**Hand-over after the customer visit: waiter robot**

The customer makes catering equipment and sells it to restaurants from a catalogue, through dealers. Those restaurants are short of runners. They want a human-shaped robot that brings food from kitchen to table on two trays. Staff load it and pick the table on a chest screen; it finds its way without floor tracks.

**Needs**
- 1,000 a year, at a works cost near €3,000.
- 5 kg of food, 2.5 kg per tray. Each tray takes a 200 mm plate and a glass 150 mm tall, with its rim 600 to 950 mm above the floor.
- At most 600 mm wide and 1,650 mm tall. It must turn round inside a 1,100 mm circle.
- At most 50 kg, so that two people can carry it upstairs.
- 0.7 m/s forward; 0.3 m/s in reverse and on ramps. It stops from full speed within 400 mm.
- Dry ramps up to 1:12.
- A guest leaning on a tray's edge with 100 N must not topple it.
- Nine hours on a charge.
- It charges at the customer's present dock: two sprung contacts, 75 and 91 mm above the floor, 24 V, 5 A. Their hand charger has a 5.5 × 2.5 mm plug.
- Emergency stop to IEC 60204-1, category 1, in a standard 22 mm panel hole.
- One person can push it away when its battery is flat.
- Indoors; soup gets spilt, and it is wiped down daily.
- Dealers must be able to change a wheel drive without taking the figure apart.

**Their works**
An assembly hall with an electronics bench and a small machine shop. Regular suppliers cover castings, plastics moulding and forming, printing, profiles, sheet metal, machining, welding, springs, rubber, coating and circuit boards.

---

## What the dining room asks

Distances count from the drive axle. Laden, the robot weighs 45 + 5 = 50 kg, or 490 N. Four cases size it:

- **Ramp start:** 41 N of slope, about 10 N of rolling drag and 45 N to accelerate at 0.9 m/s² make 96 N.
- **Ramp foot:** the casters touch 170 mm ahead and 147 mm behind. On 1:12 the floor between them sags 14.2 × 147/317 = 6.6 mm.
- **Full stop:** 0.7²/(2 × 0.9) plus 0.1 s of delay is 342 mm.
- **Leaning guest:** 100 N on a tray edge 451 mm ahead.

## A figure that reaches forward but turns on the spot

| Question | Option | At the brief's limits | Result |
|---|---|---|---|
| Drive axle | Mid-base, casters at both ends | Tray corner sweeps 482 mm: a 964 mm circle | Taken |
| | At the rear casters, 147 mm back | About 620 mm: a 1,240 mm circle | Too wide |
| Drive wheels | Rigid | Hang 6.6 mm clear at the ramp's foot | No grip |
| | Sprung | Follow the floor | Taken |
| Arms | Driven elbows | One may have to hold 50 N m, nine times a wheel drive's rating | Too heavy and dear |
| | Fixed; the robot turns to present the food | No power to hold trays | Taken |
| Skirt, 670 mm tall | Moulded | Large two-sided tools for 1,000 a year | Too dear |
| | Vacuum formed, routed | One-sided tools, more trimming | Taken |

The battery, drives and steel bottom plate stay low, because the 600 mm width limits the stance. The figure stops at 1,500 mm.

## Keeping two tyres on the floor

Each drive sits in a bent steel cradle that trails from a pin 110 mm ahead of the axle and 38 mm above the floor. It swings 6° each way, so the tyre rises 11.3 mm and drops 11.7 mm.

A coil spring gives about 106 N at half the wheel's lever. With the drive's own weight, each tyre presses with 93 N, and still with 84 N at the ramp's foot. The low pin matters: braking unloads a tyre by only 38/110 = 0.35 N per newton. At a friction of 0.6 the pair brakes with about 92 N; the full stop needs 45 N.

At the foot of a wet ramp, at a friction of 0.3, the tyres brake with 46 N where holding alone takes 41 N. The brief asks for dry ramps only, so the manual has staff keep the robot off a ramp until it is dry.

## Torque at the wheels

| | Needed | Given |
|---|---|---|
| Torque per wheel | 96 N × 0.0825 m / 2 = 4.0 N m | 0.32 N m × 20, less losses: 5.7 N m rated |
| Speed | 81 rpm; motor 1,620 rpm | Motor 3,000 rpm |
| Parking brake | Under 1.8 N m | 6.4 N m |

The hub runs in two 6805 bearings. The wheel's middle lies 1.5 mm outside the outer bearing's, so the reducer shaft carries little but torque.

## When somebody leans on a tray

With the centre of mass estimated 53 mm ahead and 401 mm high, the rear casters lift at 490 × 0.117 − 186 × 0.170 = 26 N m. A full stop makes 18 N m. The leaning guest makes 28 N m, so the casters do lift. Four acetal feet, 7 mm off the floor, then catch the body. A ramp needs 5.8 mm under the front ones.

Steel plates inside the arms carry the trays; the shells don't. If one arm takes the whole lean, its elbow sees about 50 N m. Two pins 40 mm apart turn that into 1,250 N each. The forearm plate, 52 × 3 mm less its row of holes, reaches about 80 MPa. The lower shelf hangs from its front corners alone. At a rear corner, 100 N can bend one side strip, 32 × 4.8 mm, with 100 × 184/121 = 152 MPa beside the weld, where softened 5052 yields near 90 MPa. The strips must be made deeper.

A loose, empty upper tray would tip under about 25 N on its front lip, which overhangs the shelf by 13 mm. Two knurled screws under each tray, midway along its sides, therefore hold it to its shelf. On that lip the guest's 100 N pulls on the pair with 100 × 13/112 = 12 N. The screws turn by hand, so the trays still lift out; the manual has staff tighten them before loading.

## Skeleton and skin

| Pieces | Material | Process |
|---|---|---|
| Bottom plate, middle deck | Mild steel | Laser, powder coat |
| Cradles, caster bridges, arm plates, battery straps | Mild steel | Laser, bend where needed, zinc |
| Upper decks, chest, head and wall brackets | Aluminium 5052 | Laser, bend where needed |
| Tray shelves, uprights | Aluminium 5052 | Laser; uprights bent and welded to the lower shelf; powder coat |
| Mast, neck post, shoulder beam | Aluminium 6063 profile | Sawn, tapped |
| Posts, bearing housings, shoulder stubs | Aluminium 6061 | Turned; stub face milled |
| Pivot and elbow blocks | Aluminium 6061 | Flat bar, machined |
| Hubs, pins, rings | Steel C45 | Turned |
| Skirt, side panels, base covers, doors, trays | ABS | Vacuum formed, routed |
| Head, torso, neck, arm shells, trims | ABS | Injection moulded |
| Visor | Tinted PC | Injection moulded |
| Feet | Acetal | Turned |

Forming asks for open shapes with draft. Moulding asks for walls near 3 mm in the large shells, with screw bosses along the pull. Slotted profile lets computers and servo drivers sit at any height without a welded frame.

Motors, reducers, wheels, casters, scanner, computers, screen and sensors are bought.

## Power, stopping and cables

A 24 V, 20 Ah pack holds 480 Wh: 9.6 hours at an average of 50 W. Two strips on the back meet the dock, with a hand-charger socket above them.

The stop button tells the drivers to ramp down within 0.8 s. Delayed relays then cut their supply and close the brakes. A second button lifts the brakes while it is held, from a reserve battery if the pack is dead.

Motor leads have slack for the cradle's swing. A power trunk and a network cable climb the mast through a rubber-lined hole at the waist. The leads of the scanner and the front floor sensors are long enough to let those units down.

## Building it, and getting back in

Casters, cradles and battery go onto the bottom plate. Decks, drives, boards and mast follow, then the skirt, wheels, base cover and pan. Torso back, arms and shelves come next; screen, chest, head, hatch and trays go on last.

To change a drive, the dealer takes off feet and pan, scanner, base cover and wheel. Motor, reducer and hub then slide out sideways as one unit. The motor's plugs are reached through the service door, and the skirt and figure stay on.

## Check against the brief

The model that follows has none of the changes asked for here, among them a wider base, feet at its rim and range sensors at the trays. These three guard people, a need that is missed until then, so they hold up its release.

| Target | Verdict |
|---|---|
| 50 kg | Met: 45 kg |
| 600 wide, 1,650 tall | Met: 534 and 1,500 mm |
| 1,100 mm turning circle | Met: 964 mm |
| 5 kg; plate, glass, rim heights | Met: tray floor about 315 × 220 mm, 180 mm clear over the lower one, rims at 665 and 862 mm |
| 0.7 and 0.3 m/s | Met; held by the drivers |
| Stop in 400 mm | 342 mm calculated; to be tested |
| Dry 1:12 ramp | Torque and travel suffice; grip to be tested. So is a full stop downhill: (41 + 45) N × 0.401 m = 34 N m can lift the rear casters until the feet touch. On ramps the drivers therefore brake at 0.4 m/s²: (41 + 20) N × 0.401 m = 24 N m, and 0.14 m to stop from 0.3 m/s. The casters lift at 26 N m, from an estimated centre of mass, so this stop too is to be tested laden |
| 100 N on a tray | Tips at about 200 N at a corner, an estimate; to be tested, once the lower shelf is stronger, with the shoulder beam's two slot nuts, which see some 1,800 N each |
| Nine hours | Not shown: 9.6 h calculated, but the converters switch off at about 22 V, before the pack is empty. Average draw and usable charge, also of an aged pack, must be measured, and the pack enlarged if they fall short |
| Dock, hand charger | Contacts at 75 and 91 mm and a 5.5 × 2.5 mm socket fit; charging to be tested |
| Category 1 stop, 22 mm hole | Circuit and hole provided; timing to be tested. The standard also asks for yellow behind the red button; the shell there is light grey, so a yellow ring must be added |
| Pushing with a flat battery | The reserve battery lifts the brakes; the force needed is to be tested |
| Spills, wiping | Service door laps over a gasket, but its five sensor holes, the front bezel's two and the hatch's six vents are open and need seals and baffles; to be tested. So are the trays: their screws sit in inserts that go right through the floor, where soup can seep past the threads; closed-end inserts and shorter screws must replace them |
| Drive change | Met |
| 1,000 a year | Processes chosen for it |
| €3,000 | Not costed; fixed arms, formed covers and standard profiles serve it, but parts and assembly must be priced before release |

I don't accept these weak spots:

- About 60 N at shoulder height can tip the robot. The narrow base and low mass allow little more, so the base must grow towards 600 mm, with feet at its rim all round. The push it then bears, and the feet's clearance on ramps, must be worked out and tested.
- The scanner looks out near the floor and there is no bumper, so table tops at tray height are known only from the map. Range sensors on the shelves must see people and tables around the trays, at least 400 mm beyond their front edge, the longest stop allowed, plus 70 mm for each 0.1 s they take to respond. Their places, fields of view and cabling must be worked out, and they add cost.

design.py (build123d, millimetres) builds the pieces and their assembly, and ends with product, the parts list, where each made piece names the folder of its shop programs. Its other words: bodies: what moves as one, the first standing still; joins: how the copies of a body hold; joints: a tree, each at 0 in the pose drawn; stops: copies that meet at the end of a range; couples: gears, screws, belts and cables; rolls: how it runs on the floor; springs: their two ends; order: each copy with the way it comes from, and how far; show: about six seconds of the product at work; along: threaded on before the wire is fixed; carries: the load of its use; yearly: how many are made in a year; spec: the ratings, loads, sizes and flows of such a product; drives: what moves each axis; tools: tool points with their payload; unit: two parts of one bought reducer or screw; harnesses: wires and cables with their ends, holds and runs, cut to length. Part 1 of 4:

FILE: design.py
"""Restaurant waiter robot: a humanoid with fixed arms and two trays on a sprung differential base."""
import cmath
import math
from bisect import bisect
from collections import namedtuple
from functools import cache
from itertools import accumulate, pairwise

from build123d import *

# The robot faces -y and its left hand is at +x; the origin lies on the floor between the drive wheels.
SIDES = (1, -1)  # left, right

# ---- Stock, walls and holes
THIN, SHEET, PLATE, THICK = 1.52, 3.04, 4.76, 6.35
BEND_R = {THIN: 2, SHEET: 4, PLATE: 6}
WALL, REBATE, LEDGE, DRAFT = 3.0, 1.5, 5, 1.5
SEAM, GLUE = 0.3, 0.15
PITCH = {3: 0.5, 4: 0.7, 5: 0.8, 6: 1.0, 8: 1.25, 12: 1.0, 22: 1.0}
CLEAR = {3: 3.4, 4: 4.5, 5: 5.5, 6: 6.6, 8: 9.0}
BOSS_D, PILOT_D, INSERT_D, WELL_D, WELL_WALL, WELL_FLOOR = 8.4, 3.3, 5, 11, 2, 2.5

# ---- Skins. A row is: height, the two sides, front, back, widest line, and how full the front and the back are (2: an ellipse)
SPLIT_Y = -27  # the seam between the halves of the skirt
SKIRT = tuple((z, -w, w, front, back, SPLIT_Y, 2.1, 2.05) for z, w, front, back in (
    (30, 272, -269, 298), (52, 267, -268, 290), (151, 242, -262, 251), (280, 208, -254, 200), (380, 187, -245, 166),
    (470, 174, -232, 145), (570, 164, -213, 125), (660, 156, -192, 108), (740, 148, -169, 94), (780, 141, -149, 86),
    (805, 134, -130, 80), (825, 126, -116, 74), (838, 116, -108, 67), (845, 104, -103, 58)))
PAN_Z, CREASE_Z, HEM_Z, SKIRT_TOP = 17, SKIRT[1][0], SKIRT[2][0], 820
PAN = tuple((z, SKIRT[1][1] + i, SKIRT[1][2] - i, SKIRT[1][3] + i, SKIRT[1][4] - i, *SKIRT[1][5:]) for z, i in (
    (PAN_Z, 28), (18, 21), (22, 14), (33, 6), (CREASE_Z, 0), (62, -2)))
BASE_SPAN, SKIRT_SPAN, WAIST_SPAN = (30, 200), (120, 834), (720, 845)
TORSO = tuple((z, -w, w, *rest) for z, w, *rest in (
    (838, 78, -100, 45, -80, 2.4, 2.4), (850, 88, -122, 46, -87, 2.4, 2.4), (866, 99, -149, 46, -95, 2.6, 2.4),
    (892, 109, -163, 46, -101, 2.9, 2.3), (930, 116, -166, 48, -103, 3.2, 2.3), (975, 118, -157, 60, -101, 3.4, 2.4),
    (1035, 127, -139, 83, -88, 3.3, 2.4), (1080, 145, -125, 98, -64, 3.1, 2.3), (1120, 164, -113, 110, -36, 2.9, 2.1),
    (1160, 171, -98, 120, -2, 2.8, 2.0), (1190, 162, -78, 125, 27, 2.8, 2.1), (1220, 144, -40, 126, 52, 2.8, 2.3),
    (1255, 115, 12, 121, 74, 2.8, 2.4), (1276, 78, 52, 113, 85, 2.6, 2.4), (1285, 30, 76, 104, 90, 2.4, 2.4)))
HEAD = tuple((z, -w, w, front, back, 0, *full) for z, w, front, back, *full in (
    (-111, 14, -66, 8, 2.4, 2.0), (-107, 36, -92, 16, 2.6, 2.0), (-95, 58, -112, 34, 3.0, 2.0), (-70, 80, -124, 68, 3.3, 2.1),
    (-34, 93, -127, 106, 3.3, 2.4), (8, 97, -124, 124, 3.3, 2.6), (45, 93, -118, 128, 3.2, 2.8), (80, 76, -103, 120, 2.9, 2.9),
    (101, 47, -70, 84, 2.5, 2.5), (110, 7, -10, 11, 2.1, 2.0)))
ARM = tuple((*row, 0, 2.8, 2.4) for row in (  # the left one: x points back, the front of a row is the outer side
    (-347, -60, -44, -5, 5), (-344, -70, -34, -8, 5), (-332, -85, -14, -14, 6), (-300, -92, 14, -21, 6),
    (-245, -82, 46, -26, 11), (-170, -60, 72, -32, 15), (-105, -44, 82, -29, 18), (-52, -32, 76, -20, 13),
    (-24, -20, 65, -13, 9), (-10, -5, 51, -8, 7), (-4, 13, 33, -5, 5)))
FOREARM = tuple((z, -h, h, outer, inner, 0, 2.4, 2.4) for z, h, outer, inner in (  # z runs from the elbow to the hand
    (0, 12, -5, 6), (4, 24, -7, 14), (16, 35, -9, 24), (50, 47, -13, 32), (105, 54, -22, 35), (180, 57, -27, 36),
    (260, 52, -26, 36), (320, 40, -19, 35), (348, 27, -11, 30), (360, 16, -7, 19), (364, 8, -5, 8)))

# ---- Outlines on the skins
STRIP_OUT = ((-25, 757), (-58, 749), (-90, 720), (-115, 676), (-135, 611), (-152, 528), (-166, 439), (-176, 351), (-181, 278),
             (-179, 228), (-169, 197), (-150, 181), (-120, 175), (-60, 175), (0, 175), (54, 177), (95, 184),
             (116, 210), (114, 270), (96, 360), (80, 450), (68, 540), (56, 630), (42, 700), (18, 742))  # y, z
STRIP_IN = ((-28, 722), (-62, 713), (-88, 692), (-107, 660), (-125, 605), (-142, 528), (-156, 439), (-166, 351), (-171, 278),
            (-169, 231), (-161, 204), (-146, 191), (-120, 186), (-60, 186), (0, 186), (52, 188), (90, 194),
            (106, 214), (104, 270), (86, 360), (70, 450), (58, 540), (45, 630), (30, 685), (9, 712))
STRIP_LAP, STRIP_SUNK, STRIP_BACK = 11, 1.6, 6.1
ISLAND = ((0, -142), (224, -88), (224, 0), (290, 45))  # the wall deep in the scanner slot, round the wheels
ISLAND_R, ISLAND_DRAFT, SLOT_R = 22, 5, 5
WAIST_SEAM = Plane((0, SPLIT_Y, 786), x_dir=(1, 0, 0), z_dir=(0, -0.24, 1))
WAIST_WALL, WAIST_OPENING = 2.2, (112, 118, -21)
SENSOR_X, SENSOR_Z, SENSOR_HOLE, BEZEL = 27, 253, 12, (88, 26, 1.5)
TORSO_Z, BACK_STEP, LIP = 849, 3.5, 2.5
PANEL = ((0, -162, 888), (33, -162, 893), (60, -162, 909), (74, -160, 940), (75, -149, 989), (76, -135, 1040), (80, -119, 1089),
         (97, -103, 1128), (119, -76, 1169), (128, -30, 1206), (114, 18, 1241), (95, 58, 1268), (62, 110, 1290), (0, 130, 1296))
NECK_HOLE = ((0, -24, 1230), (36, -10, 1240), (51, 25, 1260), (37, 58, 1276), (0, 70, 1283))
GATE_PAD = 14  # where a panel is gated, its full wall runs out through the thin rim over this width
HIP, HIP_X, HIP_SUNK = ((10, 945), (-30, 941), (-48, 932), (-64, 912), (-72, 880), (-66, 850), (10, 850)), 93, 1.2  # y, z
PANEL_EYE = (0, 400, 1000)  # the edges of the chest panel point at this spot, which gives them draft
NECK = ((1205, 24, 71, 67, 0), (1278, 32, 52, 51, 10))  # height, y, half width, half depth, slope
COLLAR_STEP = 1.2  # the seam between the flared collar and the neck
NECK_WALL, NECK_LID, NECK_OPENING, NECK_SCREWS_Y = 2.5, (30, 49, 47), (44, 39, 12), 52  # the lid lies inside the head
VISOR = ((0, -92), (33, -89), (58, -77), (71, -42), (75, 10), (65, 58), (43, 76), (0, 81))
EAR = ((37, 58), (56, 53), (68, 40), (69, 22), (58, 3), (36, -8), (35, -4), (54, 6), (63, 23), (63, 38), (53, 49), (36, 54))  # y, z
SCOOP, SCOOP_HINGE, SCOOP_SLOPE = ((-3, 57), (37, 56), (54, 51), (65, 39), (66, 22), (56, 4), (36, -6), (-3, -28)), (97, -10), 1  # it deepens toward the ear trim
ARM_INSERT = ((30, -62), (10, -72), (-8, -100), (-41, -174), (-65, -248), (-74, -305), (-66, -325), (-50, -329), (-22, -307),
              (17, -256), (49, -188), (65, -125), (58, -78))
FOREARM_INSERT = ((0, 42), (24, 43), (35, 54), (44, 108), (48, 175), (43, 203), (25, 216), (0, 219))
HAND = ((0, 256), (24, 260), (36, 274), (36, 298), (39, 313), (54, 324), (46, 366), (0, 384))  # it runs out over the tip
HATCH, HATCH_Z, HATCH_SCREW_Z, HATCH_PAD = (104, 160), 1005, (934, 1076), 1.8
VENT, VENT_Z = (56, 3.5), (950, 958, 1040, 1048, 1056, 1064)
DOOR, DOOR_Z, DOOR_LAP, DOOR_SCREW_X, DOOR_SCREW_PITCH = (240, 430, 30), 385, 18, 113, 170
DOOR_GAP, GASKET = 1, (6, 1.5)  # the door stops on its inserts, and squeezes the foam by a third
BATTERY_DOOR_Y = 80  # the base cover ends here, still wide enough to slide off forward past the wheels
LINK, LINK_X, LINK_Z, LINK_R, LINK_TURN = (46, 16), 239.4, 100, 342, 2.5  # LINK_R: the skin's radius there

# ---- Decks and mast
LOWER_POST, UPPER_POST, COVER_POST, POST_D, COVER_POST_D = 125.41, 75, 88.4, 15.875, 12.7
LOWER_MAST, UPPER_MAST, NECK_POST, BEAM_LENGTH = 605, 242, 200, 210
MAST, BEAM = 20, 40
FLOOR_Z = PAN_Z + WALL
FLOOR_TOP = FLOOR_Z + THICK
SLOT_Z = FLOOR_TOP + COVER_POST + WALL
MIDDLE_Z = FLOOR_TOP + LOWER_POST
MIDDLE_TOP = MIDDLE_Z + SHEET
DECK_Z = MIDDLE_TOP + UPPER_POST
DECK_TOP = DECK_Z + THICK
WAIST_Z = DECK_TOP + LOWER_MAST
WAIST_TOP = WAIST_Z + PLATE
YOKE_Z = WAIST_TOP + UPPER_MAST
YOKE_TOP = YOKE_Z + PLATE
BEAM_Y, BEAM_Z = 20, YOKE_TOP + BEAM / 2
FOOT_Z = YOKE_TOP + BEAM
POST_TOP = FOOT_Z + PLATE + NECK_POST
MAST_Y, LOWER_X, UPPER_X = (-55, 0), 68, 40
MAST_FRONT, MAST_BACK = MAST_Y[0] - MAST / 2, MAST_Y[1] + MAST / 2


def both(*spots):
    """Each spot and its twin on the other side."""
    return [(side * x, *rest) for x, *rest in spots for side in SIDES]


def grid(across, along, x=0, y=0):
    return [(x + i * across / 2, y + k * along / 2) for i in SIDES for k in SIDES]


MAIN_POSTS, EDGE_POSTS, COVER_POSTS = both((60, -105), (60, 48)), both((108, 166)), both((203, -112))
LOWER_UPRIGHTS, UPPER_UPRIGHTS = (both(*[(x, y) for y in MAST_Y]) for x in (LOWER_X, UPPER_X))
PAN_SCREWS = [(0, 250), *both((140, 188))]  # in front, the feet hold the pan
WAIST_SCREWS, BEAM_SCREWS = both((89, SPLIT_Y)), both((72, BEAM_Y))
FOOT_SCREWS, POST_SCREWS, NECK_SCREWS = both((32, BEAM_Y)), both((MAST / 2, BEAM_Y)), both((14, NECK_SCREWS_Y))
GROMMETS, GROMMET_D = [(0, -105), (0, -6), (146, -122), *both((104, 66), (29, 184))], 25
TRUNK_HOLE = (0, -30)
COMPUTER_Z, COMPUTER_PANEL = 470, (2 * LOWER_X + MAST, 180)
PANEL_SCREWS, COMPUTER_SCREWS = grid(2 * LOWER_X, 160), grid(80, 116)
BACK_UNITS = {"Microphone": 954, "Interface computer": 998, "Loudspeaker": 1054}  # heights on the upper mast
STOP_Z, STOP_Y, STOP_HOLE = 888, 35, 22.3  # IEC 60947-5-1 panel hole

# ---- Drives and suspension. Sizes along the axle count from the robot's middle
WHEEL_D, TYRE_W, TRACK, RIM_D = 165, 40, 380, 135
AXLE_Z = WHEEL_D / 2
TOP_SPEED = 700
FLANGE, PILOT, BOLT_CIRCLE, SHAFT_D, KEY = 60, 50, 70, 14, 5  # 60 mm servo flange, key to DIN 6885
MOTOR_X, REDUCER_X, HOUSING_X, CHEEK_GAP, RATIO = 2, 92, 162, 80, 20
LEAD_X, ROTOR, ROTOR_X, MOTOR_SHAFT, SHAFT_FLAT, CARRIER_D, CARRIER_X = (12, 30, 48), (26, 36), 44, 14, 6, 40, 126  # leads: brake, encoder, windings
CHEEK_X = HOUSING_X - SHEET
HOUSING_D, HOUSING_FLANGE, BARREL_D, HOUSING_END = 92, 8, 48, 197.6
BEARING_BORE, BEARING_RING, BEARING_SEAL, BEARING_D, BEARING_W, BEARING_X = 25, 29, 33, 37, 7, (172, 185)  # 6805-2RS
HUB_X, HUB_FLANGE_X, WEB_X, WEB, HUB_D, SPIGOT_D, WHEEL_CIRCLE = 168, 199, 205, 5, 56, 24, 42
KEY_X, KEY_LENGTH = 172, 22
# Long trailing arms on low pivots: a newton of driving or braking force changes the tyre's load by only 0.35 N
PIVOT_Y, PIVOT_Z, PIN_D, BUMP, DROOP = -110, 38, 10, 6, 6  # the tyre rises 11.3 and drops 11.7; each end of a 1:12 ramp asks 6.6
BRACKET_X = CHEEK_X - CHEEK_GAP / 2
BUSH_D, BUSH_LENGTH, BUSH_FLANGE = 14, 16, 2
BLOCK, BLOCK_NOSE = (CHEEK_GAP - 2 * BUSH_FLANGE - 0.6, 38.1, 25.4), 12
BLOCK_SCREWS = both((24, 18))
CLIP_X, PIN_END = CHEEK_GAP / 2 + SHEET + 0.3, 4
ROD_Y, ROD_LENGTH, BUFFER_BORE, BUFFER_D, BUFFER_H, BUMPER_D, BUMPER_H = PIVOT_Y / 2, 80, 7.5, 20, 5, 16, 6
CRADLE_Z = PIVOT_Z + (FLOOR_TOP + BUFFER_H - PIVOT_Z) * math.cos(math.radians(DROOP)) + (ROD_Y + BUFFER_D / 2 - PIVOT_Y) * math.sin(math.radians(DROOP))
CRADLE_TOP = CRADLE_Z + SHEET
SPRING_WIRE, SPRING_D, SPRING_COILS, SPRING_FREE, SPRING_FITTED = 2.5, 24, 7, 59, 40  # 93 N and 1.4 N/mm at each tyre
SEAT_D, SEAT_H, SEAT_SPIGOT, SEAT_STEM = 25.4, 3, (18.5, 5), 27.3  # the stem carries the bump stop
CRADLE_RELIEF = (73, -24, 59)  # inner edge, front and back of the opening in the bottom plate that the cradle's tail drops into
FLANGE_BOLTS, CHEEK_BOLTS = grid(*[BOLT_CIRCLE / math.sqrt(2)] * 2), grid(26, 76)
WHEEL_BOLTS = grid(*[WHEEL_CIRCLE / math.sqrt(2)] * 2)
CASTERS = both((92, -190), (161, 127))  # as far out as their wheels can swivel inside the pan
CASTER_H, CASTER_D, TRAIL, CASTER_PLATE, CASTER_TOP, CASTER_HOLE = 70, 50, 20, 2.5, 50, 96
FRONT_CASTERS, REAR_CASTERS = CASTERS[:2], CASTERS[2:]
CASTER_BOLTS, BRIDGE_FOOT, BRIDGE_BOLTS, FRONT_BRIDGE_BOLTS = grid(38, 38), 98, grid(18, 34, -81), grid(40, 30, y=-171)
FRONT_BRIDGE = ((54, -146), (118, -164), (118, -216), (66, -216), (54, -196))  # half its plan
TIP_FEET, TIP_FOOT_D, TIP_SOLE_D, TIP_FOOT_H, TIP_WELL = both((38, -229), (180, -148)), 38, 20, 10, (10.5, 4)  # 7 off the floor; a 1:12 ramp asks 5.8
BATTERY, BATTERY_Y = (86, 160, 96), 120
STRAP_W, STRAP_FOOT, STRAP_HOOK, STRAP_SCREW, STRAP_Y, REAR_STRAP_X = 30, 25, 26, 17, 76, -27
PAD, PAD_GAP = (20, 28, 3), 2
DRIVER, DRIVERS, DRIVER_SCREWS = (24, 96, 66), both((LOWER_X, 495)), [(0, -55), (0, 55)]  # on the back of the mast: screws and plugs face the service door
RESERVE, RESERVE_SPOT, RESERVE_SCREWS = (38, 72, 38), (-135, -10), [(0, -42), (0, 42)]
SCANNER_Y, SCANNER_Z, SCANNER_D = -232, CASTER_H + PLATE, 42
SCANNER_SCREWS, SCANNER_FEET, SCANNER_BRACKET_W = both((18, SCANNER_Y)), both((16, -176)), 46
SCANNER_NOTCH, PLUG_NOTCH = (54, -198), (16, -170)  # width and end
SENSOR_Y, SENSOR_SCREWS, REAR_SENSORS, DOCK_SENSOR = -249, both((7, 36)), both((60, 202)), (0, 212)
# The floor sensors see the floor 430 ahead of the front casters, through the scanner slot, and 670 behind the rear ones, through the service door
FLOOR_SENSORS, REAR_FLOOR_SENSORS, FLOOR_SENSOR_SCREWS, FLOOR_SENSOR_THREADS = both((100, -166)), both((90, 170)), both((16, 14)), both((5.5, 14))
FLOOR_DIP, FLOOR_EYE, FLOOR_SENSOR_H, FLOOR_HOLE = 21, 13, 22, 16
CHARGE_Y, CHARGE_Z, CHARGE_PANEL, CHARGE_DEPTH, CHARGE_WINDOW = 292, 100, (96, 76), 46, (80, 64, 8)
CONTACT, CONTACT_V, CONTACT_PITCH, SLEEVE_D = (66, 10), (-9, -25), 44, 6
BREAKER, BREAKER_V, BREAKER_SUNK, BREAKER_TABS = (28, 22, 25), 14, 8, 12
JACK_U, JACK_D, JACK_LENGTH = 31, 12, 18  # socket for the hand charger's 5.5 x 2.5 barrel plug
RELEASE_Z, RELEASE_D, BARB = 690, 20, (0.7, 10)
BOARD, STANDOFF, FOOT = 1.6, 10, 3  # FOOT: the flange of a bought unit
BOARDS = {"power": (160, 110), "control": (70, 130), "face": (124, 50)}
BOARD_HOLES = {name: grid(w - 10, h - 10) for name, (w, h) in BOARDS.items()}
BOARD_HOLES["power"] += [(0, y) for _, y in BOARD_HOLES["power"][:2]]

# ---- Arms, trays, screen and head
SPLAY, ARM_ORIGIN, CORE_Y = 12, (182, 0, 1174), -1
ELBOW_X, ELBOW_Z, ELBOW_PITCH, ELBOW_HOLE, CLINCH_D = -53, -302, 18, 12, 8.7
ELBOW_BLOCK, ELBOW_DOWEL_PITCH, DOWEL_PRESS, DOWEL_SLIP = (25.4, 12.7, 52), 40, 4.98, 5.1
# Locating pins to DIN 6321, head g6 and shank n6: each core sits on a round one and a diamond one, which takes up 0.1 of pitch either way
PIN_HEAD, PIN_SHANK, PIN_NOSE, PIN_LAND, PIN_PRESS, PIN_SLIP = (6, 7), (4, 6), 4, 1, 3.98, 6.03
SPACER, FOREARM_BACK, FOREARM_CORE_Y = ELBOW_BLOCK[0], 20, 4
FOREARM_Y = CORE_Y + SPACER - FOREARM_CORE_Y
STUB_D, STUB_GRIP, STUB_BOLTS, DOWELS = 50.8, 54, 24, ((14.5, 14.5), (-14.5, -14.5))
ARM_SCREWS = ((14, -112), (-2, -165), (-20, -215))  # under the insert
FOREARM_SCREWS, HAND_SCREW = ((0, 85), (0, 190)), (0, 295)  # under the inserts
TRAY_Y, TRAY_LENGTH, TRAY_H, TRAY_FLARE, TRAY_STEP, TRAY_RAIL, TRAY_LIP = -326, 250, 16, 13, 2.5, 34, 5
LOWER_TRAY, UPPER_TRAY = (345, 649), (364, 846)  # width, height of the shelf under it; the upper one lifts out between the forearms, which stand 373 apart
UPRIGHT_FOOT, UPRIGHT_HEAD, UPRIGHT_R = (176, -447, -385), (182, -438, -404), 10  # x, front, back
CHANNEL, CHANNEL_DEPTH, CHANNEL_R = ((-416.5, 26, 28), (-420.5, 162, 14)), 1, 5  # in the uprights: y, height over the shelf and width of its ends
SHELF_Z = UPPER_TRAY[1] - THICK
TONGUE_Y, TONGUE_X = (-284, -214), 144
SHELF_SCREWS, HANGER_SCREWS = both((158, -226), (158, -272)), both((154, -413), (154, -429))
TRAY_CATCHES, CATCH_HEAD, UPPER_CATCH, LOWER_CATCH = both((148, TRAY_Y)), (16, 3.5), 10, 8  # hand screws from below, and their lengths
SCREEN, SCREEN_WINDOW, SCREEN_TILT, SCREEN_Y, SCREEN_Z = (140, 194, 10), (134, 180), 17, -121, 1062
GLASS, GLASS_ROOM, GLASS_BED, SQUEEZE = (128, 166, 2), 1.2, 0.5, 0.15
SCREEN_SCREWS = grid(50, 50, y=-14)  # VESA 50
CHEST_Y, CHEST_BOSSES, YOKE_Y, YOKE_BOSSES = -128, both((86, 925)), -98, both((95, 1066))
CHEST_FEET, CHEST_SCREWS, ACCESS_D = both((UPPER_X, 878)), both((22, -72)), 9
HEAD_ORIGIN = Vector(0, 30, 1390)
FACE_Y, NAPE_Y, FACE_BOSSES, NAPE_WELLS, EYE_Z = -70, 66, [(0, 88), *both((79, -6))], both((14, 0)), 20


def facing(point, way, x_dir=None):
    """A place whose z axis points that way."""
    return Plane(point, x_dir=x_dir or ((0, 1, 0) if abs(Vector(way).X) > 0.9 else (1, 0, 0)), z_dir=way).location


UP, DOWN, FRONT, BACK, LEFT, RIGHT = (0, 0, 1), (0, 0, -1), (0, -1, 0), (0, 1, 0), (1, 0, 0), (-1, 0, 0)
HEAD_AT = Pos(HEAD_ORIGIN)
AXLE_AT = {s: facing((0, 0, AXLE_Z), (s, 0, 0), UP) for s in SIDES}
ARM_AT = {s: Pos(s * ARM_ORIGIN[0], *ARM_ORIGIN[1:]) * Rot(0, -s * SPLAY, 0) * Rot(0, 0, s * 90) for s in SIDES}
FOREARM_AT = {s: ARM_AT[s] * Pos(s * (ELBOW_X + FOREARM_BACK), FOREARM_Y, ELBOW_Z) * Rot(0, -s * 90, 0) for s in SIDES}
STUB_AT = {s: Pos(s * BEAM_LENGTH / 2, BEAM_Y, BEAM_Z) * Rot(0, 0, 90 - s * 90) for s in SIDES}
SCREEN_AT = Pos(0, SCREEN_Y, SCREEN_Z) * Rot(90 - SCREEN_TILT, 0, 0)
BRIDGE_AT = [Pos(x, y, 0) * Rot(0, 0, 90 - s * 90) for s, (x, y) in zip(SIDES, REAR_CASTERS)]
CHARGE_AT = facing((0, CHARGE_Y, CHARGE_Z), BACK, RIGHT)
JACK_AT = CHARGE_AT * Pos(JACK_U, BREAKER_V)
SENSOR_AT = [*(Pos(x, y, DECK_TOP) for x, y in both((SENSOR_X, SENSOR_Y))), *(Pos(x, y, DECK_TOP) * Rot(0, 0, 180) for x, y in (*REAR_SENSORS, DOCK_SENSOR))]
FLOOR_SENSOR_AT = [*(Pos(x, y, MIDDLE_TOP) for x, y in FLOOR_SENSORS), *(Pos(x, y, DECK_TOP) * Rot(0, 0, 180) for x, y in REAR_FLOOR_SENSORS)]
FLOOR_VIEW = Pos(0, 0, FLOOR_EYE) * Rot(90 + FLOOR_DIP, 0, 0)  # a sensor's window, with z along its beam
REAR_VIEWS = [place * FLOOR_VIEW for place in FLOOR_SENSOR_AT[2:]]
STRAP_AT = [Pos(x, y, FLOOR_TOP + THIN) * Rot(0, 0, turn)
            for x, y, turn in ((BATTERY[0] / 2, STRAP_Y, 0), (-BATTERY[0] / 2, STRAP_Y, 180), (REAR_STRAP_X, BATTERY_Y + BATTERY[1] / 2, 90))]
BOARD_AT = {"power": Pos(0, 77, DECK_TOP + STANDOFF), "control": Pos(128, -30, DECK_TOP + STANDOFF),
            "face": HEAD_AT * facing((0, FACE_Y - STANDOFF, EYE_Z), FRONT)}
COMPUTER_AT = facing((0, MAST_FRONT, COMPUTER_Z), FRONT)
SHOULDER_Z = (BEAM_Z - ARM_ORIGIN[2] + CORE_Y * math.sin(math.radians(SPLAY))) / math.cos(math.radians(SPLAY))  # on the arm
SHOULDER_BOLTS = grid(STUB_BOLTS, STUB_BOLTS, BEAM_Y, SHOULDER_Z)
ELBOW_BOLTS = [(ELBOW_X, ELBOW_Z + s * ELBOW_PITCH / 2) for s in SIDES]
ELBOW_DOWELS = [(ELBOW_X, ELBOW_Z + s * ELBOW_DOWEL_PITCH / 2) for s in SIDES]
STUB_FACE = STUB_AT[1].inverse() * ARM_AT[1] * facing((BEAM_Y, CORE_Y, SHOULDER_Z), FRONT)


# ======== Sculpted bodies
def between(keys, values, key):
    k = min(max(bisect(keys, key), 1), len(keys) - 1)
    return values[k - 1] + (values[k] - values[k - 1]) * (key - keys[k - 1]) / (keys[k] - keys[k - 1])


def section(z, x0, x1, front, back, mid, n_front, n_back, draft=0.0):
    """The outline at height z: two superellipses that meet at y = mid and lean in from there by the draft."""
    x, half, edges = (x0 + x1) / 2, (x1 - x0) / 2, []
    for deep, power in ((front - mid, n_front), (back - mid, n_back)):
        lean = min(math.tan(math.radians(draft)) * abs(deep), 0.6 * half)
        turns = [k * math.pi / 200 for k in range(201)]
        rise = [math.sin(t) ** (2 / power) if 0 < k < 200 else 0 for k, t in enumerate(turns)]
        fine = [complex(x + (half - lean * r) * math.copysign(abs(math.cos(t)) ** (2 / power), math.cos(t)), mid + deep * r) for t, r in zip(turns, rise)]
        run = [0, *accumulate(abs(b - a) for a, b in pairwise(fine))]
        points = [between(run, fine, run[-1] * k / 14) for k in range(15)]
        ways = [Vector(-lean, way * deep).normalized() * (run[-1] / 14) for way in SIDES]
        edges.append(Edge.make_spline([Vector(p.real, p.imag, z) for p in points], ways, parameters=list(range(15)), scale=False))
    return Wire(edges)


@cache
def faired(rows):
    """Many rows at even steps, on curves that pass through the given ones and never overshoot them."""
    steps = [math.hypot(b[0] - a[0], max(abs(v - u) for u, v in zip(a[1:5], b[1:5]))) for a, b in pairwise(rows)]
    rates = [[(v - u) / h for u, v in zip(a, b)] for (a, b), h in zip(pairwise(rows), steps)]
    slopes = [rates[0], *([2 * p * q / (p + q) if p * q > 0 else 0 for p, q in zip(a, b)] for a, b in pairwise(rates)), rates[-1]]
    run, out = [0, *accumulate(steps)], []
    for s in (run[-1] * i / 400 for i in range(400)):
        k = bisect(run, s) - 1
        t, h = (s - run[k]) / steps[k], steps[k]
        out.append([(1 + 2 * t) * (1 - t) ** 2 * a + t * (1 - t) ** 2 * h * p + t * t * (3 - 2 * t) * b + t * t * (t - 1) * h * q
                    for a, b, p, q in zip(rows[k], rows[k + 1], slopes[k], slopes[k + 1])])
    return [*out, rows[-1]]


@cache
def profile(rows, column, shift):
    line = [complex(r[0], r[column]) for r in faired(rows)]
    moved = [(a + b) / 2 + 1j * shift * (b - a) / abs(b - a) for a, b in pairwise(line)]
    return [p.real for p in moved], [p.imag for p in moved]


def row_at(rows, z, depth=0.0):
    """The row at height z of the surface that lies so deep under the skin."""
    return [z, *(between(*profile(rows, i, shift), z) for i, shift in enumerate((depth, -depth, depth, -depth, 0, 0, 0), 1))]


@cache
def body(rows, depth=0.0, span=None):
    """The solid that lies so deep under the skin; span keeps it between two heights. Moulded skins get draft."""
    first, last = rows[0][0], rows[-1][0]
    heights = [r[0] for r in faired(rows) if not span or span[0] <= r[0] <= span[1]]
    picked = [between(range(len(heights)), heights, (len(heights) - 1) * k / 29) for k in range(30)]
    draft = 0 if rows in (SKIRT, PAN) else DRAFT
    return Solid.make_loft([section(*row_at(rows, between((first, last), (first + depth, last - depth), z), depth), draft) for z in picked])


def slab(x=(-900, 900), y=(-900, 900), z=(-900, 1800)):
    return Solid.make_box(x[1] - x[0], y[1] - y[0], z[1] - z[0], Plane((x[0], y[0], z[0])))


def whole(half):
    """A symmetric outline from its half, which starts and ends on the middle line."""
    return [*half, *((-x, *rest) for x, *rest in half[-2:0:-1])]


def curve(points, grow=0.0):
    """A smooth closed outline through the points, grown outward."""
    p = [complex(*q) for q in points]
    turn = math.copysign(1, sum((a.conjugate() * b).imag for a, b in pairwise([*p, p[0]])))
    ways = [(c - b) / abs(c - b) + (b - a) / abs(b - a) for a, b, c in zip([p[-1], *p], p, [*p[1:], p[0]])]
    p = [b - 1j * turn * grow * w / abs(w) for b, w in zip(p, ways)]
    loop = Edge.make_spline([Vector(q.real, q.imag) for q in (*p, p[0])], [Vector(ways[0].real, ways[0].imag).normalized()] * 2, scale=False)
    return Wire([loop.trim(k / 5, (k + 1) / 5) for k in range(5)])


def oblong(width, height, radius, x=0, y=0):
    with BuildSketch() as sketch:
        with Locations((x, y)):
            RectangleRounded(width, height, radius)
    return sketch.sketch.wire()


def along_y(outline, y0, y1):
    """An outline in x and z, drawn out from y0 to y1."""
    return Solid.extrude(Plane.XZ.offset(-y0) * Face(outline), Vector(0, y1 - y0, 0))


def along_x(outline, x0, x1):
    return Solid.extrude(Plane.YZ.offset(x0) * Face(outline), Vector(x1 - x0, 0, 0))


def rod(d, start, way, length, draft=0.0):
    plane = Plane(facing(start, way))
    if draft:
        return Solid.make_cone(d / 2, d / 2 + length * math.tan(math.radians(draft)), length, plane)
    return Solid.make_cylinder(d / 2, length, plane)


def boss(x, y, z, way):
    """A screw boss whose face lies at y and whose root is in the wall that way."""
    return rod(BOSS_D, (x, y, z), way, 45, 0.6) - rod(PILOT_D, (x, y, z), way, 45, -0.6)


def well(x, y, z, way, screw=4, d=WELL_D):
    """A screw well whose floor bears at y: its wall, and the room for the screw and the driver."""
    floor = Vector(x, y, z)
    room = rod(d, floor + Vector(way) * WELL_FLOOR, way, 80, 1) + rod(CLEAR.get(screw, screw), floor - Vector(way), way, 5)
    return rod(d + 2 * WELL_WALL, floor, way, 80, 1), room


def on_skirt(x, z, way):
    """The place on the skirt's skin at x and z, with its z axis square to the skin and its x axis level."""
    def point(x, z):
        _, _, half, front, back, mid, n_front, n_back = row_at(SKIRT, z)
        end, n = (back, n_back) if way is BACK else (front, n_front)
        return Vector(x, mid + (end - mid) * (1 - abs(x / half) ** n) ** (1 / n), z)
    across = (point(x - 1, z) - point(x + 1, z)) * way[1]
    return Plane(point(x, z), x_dir=across, z_dir=across.cross(point(x, z + 1) - point(x, z - 1))).location


# ======== Mouldings
# skin: the outer body; behind: what lies past the parting; room: the hollow; bosses stand in it; cuts are sunk from outside
Shell = namedtuple("Shell", "skin behind room bosses cuts", defaults=((), ()))


def moulded(shell):
    with BuildPart() as hollow:
        add(shell.room)
        add(shell.behind)
        for feature in shell.bosses:
            add(feature, mode=Mode.SUBTRACT)
    with BuildPart() as part:
        add(shell.skin)
        add(hollow.part, mode=Mode.SUBTRACT)
        for feature in shell.cuts:
            add(feature, mode=Mode.SUBTRACT)
    return part.part


def other_hand(left):
    with BuildPart() as part:
        add(left)
        mirror(about=Plane.YZ, mode=Mode.REPLACE)
    return part.part


def past(way, gap=SEAM):
    """All that lies past a flat parting, for the half that faces that way."""
    return slab(y=(-gap, 900) if way is FRONT else (-900, gap))


def rebate(rows, outline, way):
    return along_y(curve(outline, SEAM), way[1], 200 * way[1]) - body(rows, REBATE)


def inlay(rows, outline, way):
    """A thin piece that fills a rebate in the skin."""
    return Shell(body(rows), past(way), slab() - (along_y(curve(outline), way[1], 200 * way[1]) - body(rows, REBATE)))


def neck_opening():
    return rod(2 * NECK[1][2] + 1, (0, 0, -130), UP, 75)


def visor_gate_pad(grow=0.0):
    x, z = max(VISOR)
    return slab((x - 2 * LEDGE, x + 0.05 + grow), (-185, -65), (z - GATE_PAD / 2 - grow, z + GATE_PAD / 2 + grow))


def head_front():
    room = body(HEAD, WALL) + (body(HEAD, REBATE) & slab(y=(-LIP - SEAM, 5))) + neck_opening() + along_y(curve(whole(VISOR), -LEDGE), -60, -200) + visor_gate_pad(SEAM)
    return Shell(body(HEAD), past(FRONT), room, [boss(x, FACE_Y, z, FRONT) for x, z in FACE_BOSSES], [rebate(HEAD, whole(VISOR), FRONT)])


def ear_bed(side, grow=0.0):
    return along_x(curve(EAR, grow), 60 * side, 130 * side) - body(HEAD, REBATE)


def ear_recess(side):
    """The bed of the trim, and the scoop that leads to it."""
    x, y = SCOOP_HINGE
    floor = body(HEAD).rotate(Axis((side * x, y, 0), UP), side * SCOOP_SLOPE)
    return ear_bed(side, SEAM) + (along_x(Wire.make_polygon(SCOOP), 60 * side, 130 * side) - floor)


def head_back():
    tongue = body(HEAD, REBATE + 0.25) & slab(y=(SEAM - LIP, 5))
    walls, rooms = zip(*(well(x, NAPE_Y, z, BACK, 3) for x, z in NAPE_WELLS))
    return Shell(body(HEAD), past(BACK) - tongue, body(HEAD, WALL) + neck_opening(), walls, [*rooms, *(ear_recess(s) for s in SIDES)])


def visor():
    ledge = body(HEAD, REBATE) - (along_y(curve(whole(VISOR), -LEDGE - SEAM), -2, -190) + visor_gate_pad())
    return Shell(body(HEAD), past(FRONT), slab() - (along_y(curve(whole(VISOR)), -1, -200) - ledge - body(HEAD, WALL)))


def ear_trim():
    return Shell(body(HEAD), slab(x=(-900, 62)), slab() - ear_bed(1))


def torso_parting(way, shift):
    """All that lies past the rim of the white shield, for the half that faces that way."""
    rim = [Vector(-400, row_at(TORSO, z)[5] + shift, z) for z in range(830, 1310, 15)]
    corners = [rim[-1], rim[-1] + (0, 0, 200), Vector(-400, -600 * way[1], rim[-1].Z + 200), Vector(-400, -600 * way[1], 600), rim[0] - (0, 0, 230), rim[0]]
    return Solid.extrude(Face(Wire([Edge.make_spline(rim), *(Edge.make_line(a, b) for a, b in pairwise(corners))])), Vector(800, 0, 0))


def sighted(half, grow=0.0):
    """The cone from PANEL_EYE through an outline on the chest."""
    _, eye_y, eye_z = PANEL_EYE
    reach = eye_y - SCREEN_Y
    flat = [(x * reach / (eye_y - y), (z - eye_z) * reach / (eye_y - y)) for x, y, z in whole(half)]
    rings = [Plane((0, eye_y - f * reach, eye_z), (1, 0, 0), FRONT) * curve([(u * f, v * f) for u, v in flat], grow * f) for f in (0.55, 1.2)]
    return Solid.make_loft(rings, ruled=True)


def panel_gate_pad(grow=0.0):
    z = PANEL[0][2]
    return slab((-GATE_PAD / 2 - grow, GATE_PAD / 2 + grow), (-175, -140), (z - 0.1 - grow, z + 2 * LEDGE))


def torso_front():
    collar = along_y(oblong(SCREEN_WINDOW[0] + 9, SCREEN_WINDOW[1] + 9, 7, y=SCREEN_Z), -60, -180)
    room = body(TORSO, WALL) + slab(z=(0, TORSO_Z)) + collar + panel_gate_pad(SEAM)
    bosses = [*(boss(x, CHEST_Y, z, FRONT) for x, z in CHEST_BOSSES), *(boss(x, YOKE_Y, z, FRONT) for x, z in YOKE_BOSSES)]
    cuts = [sighted(PANEL, -LEDGE) - body(TORSO, BACK_STEP + WALL), sighted(PANEL, SEAM) - body(TORSO, REBATE)]
    return Shell(body(TORSO), torso_parting(FRONT, -0.5), room, bosses, cuts)


def chest_panel():
    width, height = SCREEN_WINDOW
    skin_deep = (sighted(PANEL) - body(TORSO, REBATE), sighted(PANEL, -LEDGE - SEAM) + panel_gate_pad() - body(TORSO, WALL))
    window, collar = (Solid.make_loft([Plane.XZ.offset(-y) * oblong(width + more, height + more, 3 + more / 2, y=SCREEN_Z) for y, more in ends], ruled=True)
                      for ends in (((-180, 2), (-60, -2)), ((-180, 9), (-60, 4))))
    cuts = [window, sighted(NECK_HOLE) - body(TORSO, BACK_STEP + WALL)]
    return Shell(body(TORSO), torso_parting(FRONT, -0.5), slab() - skin_deep[0] - skin_deep[1], [collar - SCREEN_AT * slab(z=(-900, SEAM))], cuts)


def shoulder_cone(side=1, grow=0.0, end=95):
    """The outer body of a shoulder cover, from the end of the beam outward."""
    points = [Vector(1 - min(grow, 0), 31 + grow), Vector(45, 32.5 + grow), Vector(70, 35.5 + grow), Vector(end - min(grow, 0), 42 + grow)]
    corners = [points[-1], Vector(points[-1].X, 0), Vector(points[0].X, 0), points[0]]
    outline = Wire([Edge.make_spline(points), *(Edge.make_line(a, b) for a, b in pairwise(corners))])
    return STUB_AT[side] * Solid.revolve(Face(outline), 360, Axis.X)


def hatch_seat(z):
    return row_at(TORSO, z, BACK_STEP)[4]


def torso_back():
    """It stays on with the arms: four holes let a driver reach the screws of the front shell."""
    window = along_y(oblong(HATCH[0] - 2 * LEDGE, HATCH[1] - 32, 8, y=HATCH_Z), 0, 200)
    access = [rod(ACCESS_D + 1, (x, -30, z), BACK, 110, -0.5) for x, z in (*CHEST_BOSSES, *YOKE_BOSSES)]
    room = body(TORSO, BACK_STEP + WALL) + slab(z=(0, TORSO_Z)) + window + access
    wells = [*(well(x, MAST_BACK, STOP_Z, BACK, 5) for x in (UPPER_X, -UPPER_X)), *(well(x, BEAM_Y + BEAM / 2, BEAM_Z, BACK, 5) for x, _ in BEAM_SCREWS),
             well(0, STOP_Y - WELL_FLOOR, STOP_Z, BACK, STOP_HOLE, 46)]
    bosses = [*(wall for wall, _ in wells), *(boss(0, hatch_seat(z) - 13, z, BACK) for z in HATCH_SCREW_Z)]
    cuts = [*(room for _, room in wells), along_y(oblong(HATCH[0] + 2 * SEAM, HATCH[1] + 2 * SEAM, 12, y=HATCH_Z), 0, 200) - body(TORSO, BACK_STEP + REBATE),
            *(along_x(curve(HIP), s * HIP_X, s * 130) - body(TORSO, BACK_STEP + HIP_SUNK) for s in SIDES),
            *(rod(CLEAR[4], (0, hatch_seat(z) - 4.5, z), BACK, 10, 1) for z in HATCH_SCREW_Z), *(shoulder_cone(s, 0.6) for s in SIDES)]
    return Shell(body(TORSO, BACK_STEP), torso_parting(BACK, -LIP), room, bosses, cuts)


def service_hatch():
    pads = [rod(9.5, (0, hatch_seat(z) + HATCH_PAD, z), FRONT, 8) for z in HATCH_SCREW_Z]
    openings = [*(along_y(oblong(*VENT, 1.7, y=z), -20, 1000) for z in VENT_Z), *(rod(CLEAR[4], (0, -20, z), BACK, 1020) for z in HATCH_SCREW_Z)]
    leaf = along_y(oblong(*HATCH, 12, y=HATCH_Z), 10, 950) - openings - body(TORSO, BACK_STEP + REBATE)
    return Shell(body(TORSO, BACK_STEP) + pads, past(BACK), slab() - leaf)


def neck_body(inset=0.0):
    rows = (*NECK, (POST_TOP - inset, *NECK_LID, 0))
    if not inset:
        z, y, w, d, slope = NECK[1]
        rows = (rows[0], (z - COLLAR_STEP / 4, y, w + COLLAR_STEP, d + COLLAR_STEP, slope), *rows[1:])
    return Solid.make_loft([Pos(0, y, z) * Rot(slope, 0, 0) * Wire([Edge.make_ellipse(w - inset, d - inset)]) for z, y, w, d, slope in rows], ruled=True)


def neck():
    """It hangs by its lid from the head bracket, and lifts off with it."""
    width, length, middle = NECK_OPENING
    opening = Solid.extrude(Pos(0, 0, POST_TOP - 5) * Face(oblong(width, length, 3, y=middle)), Vector(0, 0, 10))
    bosses = [rod(BOSS_D, (x, y, POST_TOP - 12), UP, 11, 0.6) for x, y in NECK_SCREWS]
    pilots = [rod(PILOT_D - 0.2, (x, y, POST_TOP - 12), UP, 14, 0.6) for x, y in NECK_SCREWS]
    return Shell(neck_body(), body(TORSO, -SEAM - GLUE) + slab(z=(0, NECK[0][0] + 3)), neck_body(NECK_WALL) + opening, bosses, pilots)


def shoulder_cover():
    arm = ARM_AT[1] * (body(ARM, -GLUE) + slab(y=(-900, 2)))
    return Shell(shoulder_cone(), arm, shoulder_cone(grow=-2.5) + rod(STUB_D + 0.4, (0, BEAM_Y, BEAM_Z), (1, 0, 0), 130))


ELBOW_SLOT = [size + 1.4 for size in ELBOW_BLOCK[1:]]


def arm_outer():
    walls, rooms = zip(*(well(x, CORE_Y - PLATE, z, FRONT) for x, z in ARM_SCREWS))
    room = body(ARM, WALL) + [rod(ELBOW_HOLE, (x, 0, z), FRONT, 40) for x, z in ELBOW_BOLTS]
    return Shell(body(ARM), past(FRONT), room, walls, [rebate(ARM, ARM_INSERT, FRONT), *rooms])


def arm_inner():
    holes = [rod(STUB_D + 7, (BEAM_Y, 0, SHOULDER_Z + 2), BACK, 30, -2), along_y(oblong(*ELBOW_SLOT, 1, ELBOW_X, ELBOW_Z), 0, 20)]
    return Shell(body(ARM), past(BACK), body(ARM, WALL) + holes, [boss(x, CORE_Y, z, BACK) for x, z in ARM_SCREWS])


def arm_insert():
    insert = inlay(ARM, ARM_INSERT, FRONT)
    return insert._replace(room=insert.room + [rod(ELBOW_HOLE, (x, 0, z), FRONT, 40) for x, z in ELBOW_BOLTS])


def forearm_outer():
    walls, rooms = zip(*(well(x, FOREARM_CORE_Y, z, FRONT) for x, z in FOREARM_SCREWS))
    room = body(FOREARM, WALL) + along_y(oblong(*ELBOW_SLOT[::-1], 1, y=FOREARM_BACK), 0, -20)
    bosses = [*walls, boss(HAND_SCREW[0], FOREARM_CORE_Y, HAND_SCREW[1], FRONT)]
    return Shell(body(FOREARM), past(FRONT), room, bosses, [rebate(FOREARM, whole(FOREARM_INSERT), FRONT), *rooms])


def forearm_inner():
    wall, room = well(HAND_SCREW[0], FOREARM_CORE_Y + SHEET, HAND_SCREW[1], BACK)
    slot = along_y(oblong(8, TONGUE_Y[1] - TONGUE_Y[0] + 4, 2, FOREARM_LINE[1][0] + 5.3, sum(TONGUE_Z) / 2), 10, 50)
    bosses = [wall, *(boss(x, FOREARM_CORE_Y + SHEET, z, BACK) for x, z in FOREARM_SCREWS)]
    return Shell(body(FOREARM), past(BACK), body(FOREARM, WALL) + slot, bosses, [rebate(FOREARM, whole(HAND), BACK), room])


def forearm_insert():
    return inlay(FOREARM, whole(FOREARM_INSERT), FRONT)


def hand_insert():
    return inlay(FOREARM, whole(HAND), BACK)


def waist():
    gap = WAIST_TOP - SKIRT[-1][0]
    width, length, y = WAIST_OPENING
    opening = Solid.extrude(Pos(0, 0, WAIST_Z) * Face(oblong(width, length, 10, y=y)), Vector(0, 0, 20))
    holes = [rod(CLEAR[4], (x, y, WAIST_Z), UP, 20) for x, y in WAIST_SCREWS]
    return Shell(body(SKIRT, -gap - WAIST_WALL, WAIST_SPAN), WAIST_SEAM * slab(z=(-900, 0)), body(SKIRT, -gap, WAIST_SPAN) + opening + holes)


def skirt_body(depth=0.0):
    return body(SKIRT, depth, SKIRT_SPAN)


def strip_ring(grow):
    return along_x(curve(STRIP_OUT, grow), 60, 300) - along_x(curve(STRIP_IN, -grow), 50, 310)


def skirt_strip():
    """A T-section: its rib shows between skirt and side panel, and its flange is bonded behind both."""
    rib = skirt_body(STRIP_SUNK) & strip_ring(-0.4)
    return Shell(skirt_body(WALL + 0.2) + rib, slab(x=(-900, 80)), slab() - (strip_ring(STRIP_LAP) - skirt_body(STRIP_BACK)))


def door_outline(grow=0.0):
    width, height, radius = DOOR
    return oblong(width + 2 * grow, height + 2 * grow, radius + grow, y=DOOR_Z)


def sensor_bezel():
    width, height, thick = BEZEL
    plate = along_y(oblong(width, height, 12, y=SENSOR_Z), -200, -300) - [rod(SENSOR_HOLE, (s * SENSOR_X, -190, SENSOR_Z), FRONT, 120) for s in SIDES]
    dishes = [rod(SENSOR_HOLE - 2, on_skirt(s * SENSOR_X, SENSOR_Z, FRONT).position, FRONT, 3, 55) for s in SIDES]
    return Shell(skirt_body(-0.2 - thick), slab(y=(-200, 900)), slab() - (plate - skirt_body(-0.2)), cuts=dishes)


CONTACT_SCREWS = both(*[(CONTACT_PITCH / 2, v) for v in CONTACT_V])


def charging_panel():  # upright, so that the contacts meet the dock first; the main switch lies sunk above them
    def cap(size, radius, top, depth, v=0, spread=0.1):
        rings = [Pos(0, v, top - deep) * oblong(*(s + spread * abs(deep) for s in size), radius + spread * abs(deep) / 2) for deep in (0, depth)]
        return Solid.make_loft(rings, ruled=True)

    def switch_well(wall):
        return cap([size + 6 + 2 * wall for size in BREAKER[:2]], 2 + wall, -BREAKER_SUNK - wall, -15, BREAKER_V)
    inside = cap([size - 2 * WELL_FLOOR for size in CHARGE_PANEL], 10 - WELL_FLOOR, -WELL_FLOOR, CHARGE_DEPTH + 2)
    holes = [rod(SLEEVE_D + 0.3, (u, v, -5), UP, 10) for u, v in CONTACT_SCREWS] + [rod(JACK_D + 0.3, (JACK_U, BREAKER_V, -5), UP, 10)]
    cutout = Solid.extrude(Pos(0, BREAKER_V) * Face.make_rect(BREAKER[0] + 0.2, BREAKER[1] + 0.2), Vector(0, 0, -BREAKER_SUNK - WELL_FLOOR))
    door = CHARGE_AT.inverse() * body(SKIRT, -0.1, BASE_SPAN) + slab(z=(-900, -CHARGE_DEPTH))
    return Shell(cap(CHARGE_PANEL, 10, 0, CHARGE_DEPTH + 2), door, inside + holes, [switch_well(WELL_FLOOR)], [switch_well(0) + cutout])


def make_head_front():
    return moulded(head_front())


def make_head_back():
    return moulded(head_back())


def make_visor():
    return moulded(visor())


@cache
def make_ear_trim_left():
    return moulded(ear_trim())


def make_ear_trim_right():
    return other_hand(make_ear_trim_left())


def make_neck():
    return moulded(neck())


def make_torso_front():
    return moulded(torso_front())


def make_chest_panel():
    return moulded(chest_panel())


def make_torso_back():
    return moulded(torso_back())


def make_service_hatch():
    return moulded(service_hatch())


@cache
def make_shoulder_cover_left():
    return moulded(shoulder_cover())


def make_shoulder_cover_right():
    return other_hand(make_shoulder_cover_left())


@cache
def make_arm_outer_left():
    return moulded(arm_outer())


def make_arm_outer_right():
    return other_hand(make_arm_outer_left())


@cache
def make_arm_inner_left():
    return moulded(arm_inner())


def make_arm_inner_right():
    return other_hand(make_arm_inner_left())


@cache
def make_arm_insert_left():
    return moulded(arm_insert())


def make_arm_insert_right():
    return other_hand(make_arm_insert_left())


def make_forearm_outer():
    return moulded(forearm_outer())


@cache
def make_forearm_inner_left():
    return moulded(forearm_inner())


def make_forearm_inner_right():
    return other_hand(make_forearm_inner_left())


def make_forearm_insert():
    return moulded(forearm_insert())


def make_hand_insert():
    return moulded(hand_insert())


def make_waist():
    return moulded(waist())


@cache
def make_skirt_strip_left():
    return moulded(skirt_strip())


def make_skirt_strip_right():
    return other_hand(make_skirt_strip_left())


def make_sensor_bezel():
    return moulded(sensor_bezel())


def make_charging_panel():
    return moulded(charging_panel())


# ======== Vacuum-formed covers
FRONT_FIXING = [on_skirt(0, SENSOR_Z + 3, FRONT)]  # under the bezel
REAR_FIXINGS, BATTERY_DOOR_FIXINGS, LINK_AT = ([on_skirt(s * x, z, BACK) for s in SIDES] for x, z in ((135, 260), (88, 126), (LINK_X, LINK_Z)))
DOOR_FIXINGS = [on_skirt(s * DOOR_SCREW_X, DOOR_Z + k * DOOR_SCREW_PITCH, BACK) for k in (-1, 0, 1) for s in SIDES]
LINK_SCREWS = [Pos(0, 0, -LINK_R) * Rot(0, s * LINK_TURN, 0) * Pos(0, 0, LINK_R) for s in SIDES]
DOOR_LINKS, COVER_LINKS = ([link * screw_at for link, screw_at in zip(LINK_AT, LINK_SCREWS[::s])] for s in SIDES)
RELEASE_AT = on_skirt(0, RELEASE_Z, BACK)
SKIRT_BACK_HOLES = ((CLEAR[4], REAR_FIXINGS), (INSERT_D, DOOR_FIXINGS), (RELEASE_D, [RELEASE_AT]))


def make_skirt_front():
    with BuildPart() as part:
        add(skirt_body())
        add(skirt_body(WALL), mode=Mode.SUBTRACT)
        add(slab(y=(-900, SPLIT_Y - SEAM), z=(HEM_Z + SEAM, SKIRT_TOP)), mode=Mode.INTERSECT)
        add(along_x(curve(STRIP_OUT), -300, 300), mode=Mode.SUBTRACT)
        add([rod(SENSOR_HOLE + 2, (s * SENSOR_X, -200, SENSOR_Z), FRONT, 100) for s in SIDES], mode=Mode.SUBTRACT)
        with Locations(*FRONT_FIXING):
            CounterSinkHole(CLEAR[3] / 2, 3.35, 8, 90)
    return part.part


def make_skirt_back():
    with BuildPart() as part:
        add(skirt_body())
        add(skirt_body(WALL), mode=Mode.SUBTRACT)
        add(slab(y=(SPLIT_Y + SEAM, 900), z=(HEM_Z + SEAM, SKIRT_TOP)), mode=Mode.INTERSECT)
        add(along_x(curve(STRIP_OUT), -300, 300), mode=Mode.SUBTRACT)
        add(along_y(door_outline(-DOOR_LAP), 0, 300), mode=Mode.SUBTRACT)
        for d, places in SKIRT_BACK_HOLES:
            with Locations(*places):
                Hole(d / 2, 8)
    return part.part


@cache
def make_side_panel_left():
    with BuildPart() as part:
        add(skirt_body())
        add(along_x(curve(STRIP_IN), 60, 300), mode=Mode.INTERSECT)
        add(skirt_body(WALL), mode=Mode.SUBTRACT)
    return part.part


def make_side_panel_right():
    return other_hand(make_side_panel_left())

def make_service_door():  # it laps over the doorway on a gasket, so that spills run off outside the boards
    with BuildPart() as part:
        add(skirt_body(-DOOR_GAP - WALL))
        add(along_y(door_outline(), 30, 300), mode=Mode.INTERSECT)
        add(skirt_body(-DOOR_GAP), mode=Mode.SUBTRACT)
        add([rod(SENSOR_HOLE, (x, y - 20, SENSOR_Z), BACK, 40) for x, y in (*REAR_SENSORS, DOCK_SENSOR)], mode=Mode.SUBTRACT)
        with Locations(*DOOR_FIXINGS):
            Hole(CLEAR[4] / 2, 8)
        with Locations(*REAR_VIEWS):
            Hole(FLOOR_HOLE / 2, 50)
    return part.part


def make_door_gasket():
    width, thick = GASKET
    with BuildPart() as part:
        add(skirt_body(-thick))
        add(along_y(door_outline(1 + width - DOOR_LAP), 30, 300) - along_y(door_outline(1 - DOOR_LAP), 20, 310), mode=Mode.INTERSECT)
        add(skirt_body(), mode=Mode.SUBTRACT)
    return part.part


def base_body(depth=0.0):
    """The base with the scanner slot sunk into it, so deep under the skin."""
    wall = [*((-x, y) for x, y in ISLAND[:0:-1]), *ISLAND]
    with BuildPart() as slot:
        with BuildSketch(Plane.XY.offset(SLOT_Z - depth)):
            with BuildLine():
                line = FilletPolyline(beside(wall, depth * math.tan(math.radians(45 - ISLAND_DRAFT / 2))), radius=[ISLAND_R - turn * depth for turn in turns(wall)])
                Polyline(line @ 1, (400, -400), (-400, -400), line @ 0)
            make_face()
        extrude(amount=100)
        draft(slot.faces().filter_by(Plane.XY, reverse=True), Plane.XY.offset(SLOT_Z - depth), -ISLAND_DRAFT)
        fillet([e for e in slot.edges().group_by(Axis.Z)[0] if e.center().Y > ISLAND[0][1] - 10], SLOT_R - WALL + depth)
    with BuildPart() as part:
        add(body(SKIRT, depth, BASE_SPAN))
        add(slot.part, mode=Mode.SUBTRACT)
        rim = [e for face in part.faces().filter_by(GeomType.BSPLINE) for e in face.edges()
               if SLOT_Z - 5 < e.bounding_box().min.Z < HEM_Z and face.area > 10000]
        fillet(rim, SLOT_R - depth)
    return part.part


def make_base_cover():
    """With the pan and the scanner off, it slides out forward on its two posts."""
    with BuildPart() as part:
        add(base_body())
        add(slab(y=(-900, BATTERY_DOOR_Y - SEAM), z=(CREASE_Z + SEAM, HEM_Z - SEAM)), mode=Mode.INTERSECT)
        add(base_body(WALL), mode=Mode.SUBTRACT)
        with Locations((0, SCANNER_Y, SLOT_Z)):
            Hole(SCANNER_D / 2 + 1, 6)
        with Locations(*[(x, y, SLOT_Z) for x, y in COVER_POSTS], *COVER_LINKS):
            Hole(CLEAR[4] / 2, 6)
    return part.part


def make_battery_door():
    with BuildPart() as part:
        add(body(SKIRT, 0, BASE_SPAN))
        add(slab(y=(BATTERY_DOOR_Y + SEAM, 900), z=(CREASE_Z + SEAM, HEM_Z - SEAM)), mode=Mode.INTERSECT)
        add(body(SKIRT, WALL, BASE_SPAN), mode=Mode.SUBTRACT)
        add(along_y(oblong(*CHARGE_WINDOW, y=CHARGE_Z), 200, 300), mode=Mode.SUBTRACT)
        with Locations(*BATTERY_DOOR_FIXINGS, *DOOR_LINKS):
            Hole(CLEAR[4] / 2, 8)
    return part.part


def wheel_openings():
    """Where the six wheels reach the floor."""
    with BuildSketch() as sketch:
        with Locations(*CASTERS):
            Circle(CASTER_HOLE / 2)
        with Locations(*both((TRACK / 2, 0))):
            RectangleRounded(TYRE_W + 10, 156, 7)
    return sketch.sketch


def pan_opening():
    with BuildSketch() as sketch:
        add(Face(section(0, *row_at(SKIRT, CREASE_Z, 52)[1:])))
        add(wheel_openings())
        with Locations(*COVER_POSTS):
            Circle(12)
    return sketch.sketch


def make_base_pan():
    with BuildPart() as part:
        add(body(PAN))
        add(slab(z=(0, CREASE_Z - SEAM)), mode=Mode.INTERSECT)
        add(body(PAN, WALL), mode=Mode.SUBTRACT)
        extrude(pan_opening(), 40, dir=UP, mode=Mode.SUBTRACT)
        with Locations(*PAN_SCREWS):
            Hole(CLEAR[4] / 2, 30)
        with Locations(*TIP_FEET):
            Hole(CLEAR[5] / 2, 30)
    return part.part


def tray_body(width, depth=0.0):
    """A dish with flared sides and a sunken middle, which locates it in its shelf."""
    flare = (TRAY_FLARE - TRAY_LIP) / (TRAY_H - WALL)
    wall_in, step_in = depth * math.tan(math.atan2(1, flare) / 2), depth * math.tan(math.atan(0.5) / 2)
    levels = ((-TRAY_STEP, TRAY_FLARE + TRAY_RAIL + 2 * TRAY_STEP + step_in, 12 - step_in), (0, TRAY_FLARE + TRAY_RAIL + step_in, 17 - step_in),
              (0, TRAY_FLARE + wall_in, 8 - wall_in), (TRAY_H, TRAY_FLARE + wall_in - TRAY_H * flare, 8 - wall_in + TRAY_H * flare))
    rings = [Face(Pos(0, 0, z + depth) * oblong(width - 2 * inset, TRAY_LENGTH - 2 * inset, radius)) for z, inset, radius in levels]
    with BuildPart() as part:
        loft(rings[2:], ruled=True)
        fillet(part.edges().group_by(Axis.Z)[0], 6 - depth)
        loft(rings[:2], ruled=True)
    return part.part


def tray_rim(width):
    return Pos(0, 0, TRAY_H) * oblong(width, TRAY_LENGTH, 14)


def tray(width):
    with BuildPart() as part:
        add(tray_body(width))
        extrude(Face(tray_rim(width)), WALL, dir=DOWN)
        add(tray_body(width, WALL), mode=Mode.SUBTRACT)
        fillet(part.faces().sort_by(Axis.Z)[-1].inner_wires()[0].edges(), WALL)
        with Locations(*[(x, y - TRAY_Y) for x, y in TRAY_CATCHES]):
            Hole(INSERT_D / 2, 5)
    return part.part


def make_upper_tray():
    return tray(UPPER_TRAY[0])


def make_lower_tray():
    return tray(LOWER_TRAY[0])


# ======== Sheet metal. A bent piece follows a line through the middle of its sheet
def turns(line):
    """1 for each bend to the left, -1 for each to the right."""
    p = [complex(*q) for q in line]
    return [math.copysign(1, cmath.phase((c - b) / (b - a))) for a, b, c in zip(p, p[1:], p[2:])]


def beside(line, gap):
    """The line moved to its left."""
    p = [complex(*q) for q in line]
    ways = [(b - a) / abs(b - a) for a, b in pairwise(p)]
    moved = [q + 1j * gap * (a + b) / (1 + (b / a).real) for q, a, b in zip(p, [ways[0], *ways], [*ways, ways[-1]])]
    return [(q.real, q.imag) for q in moved]
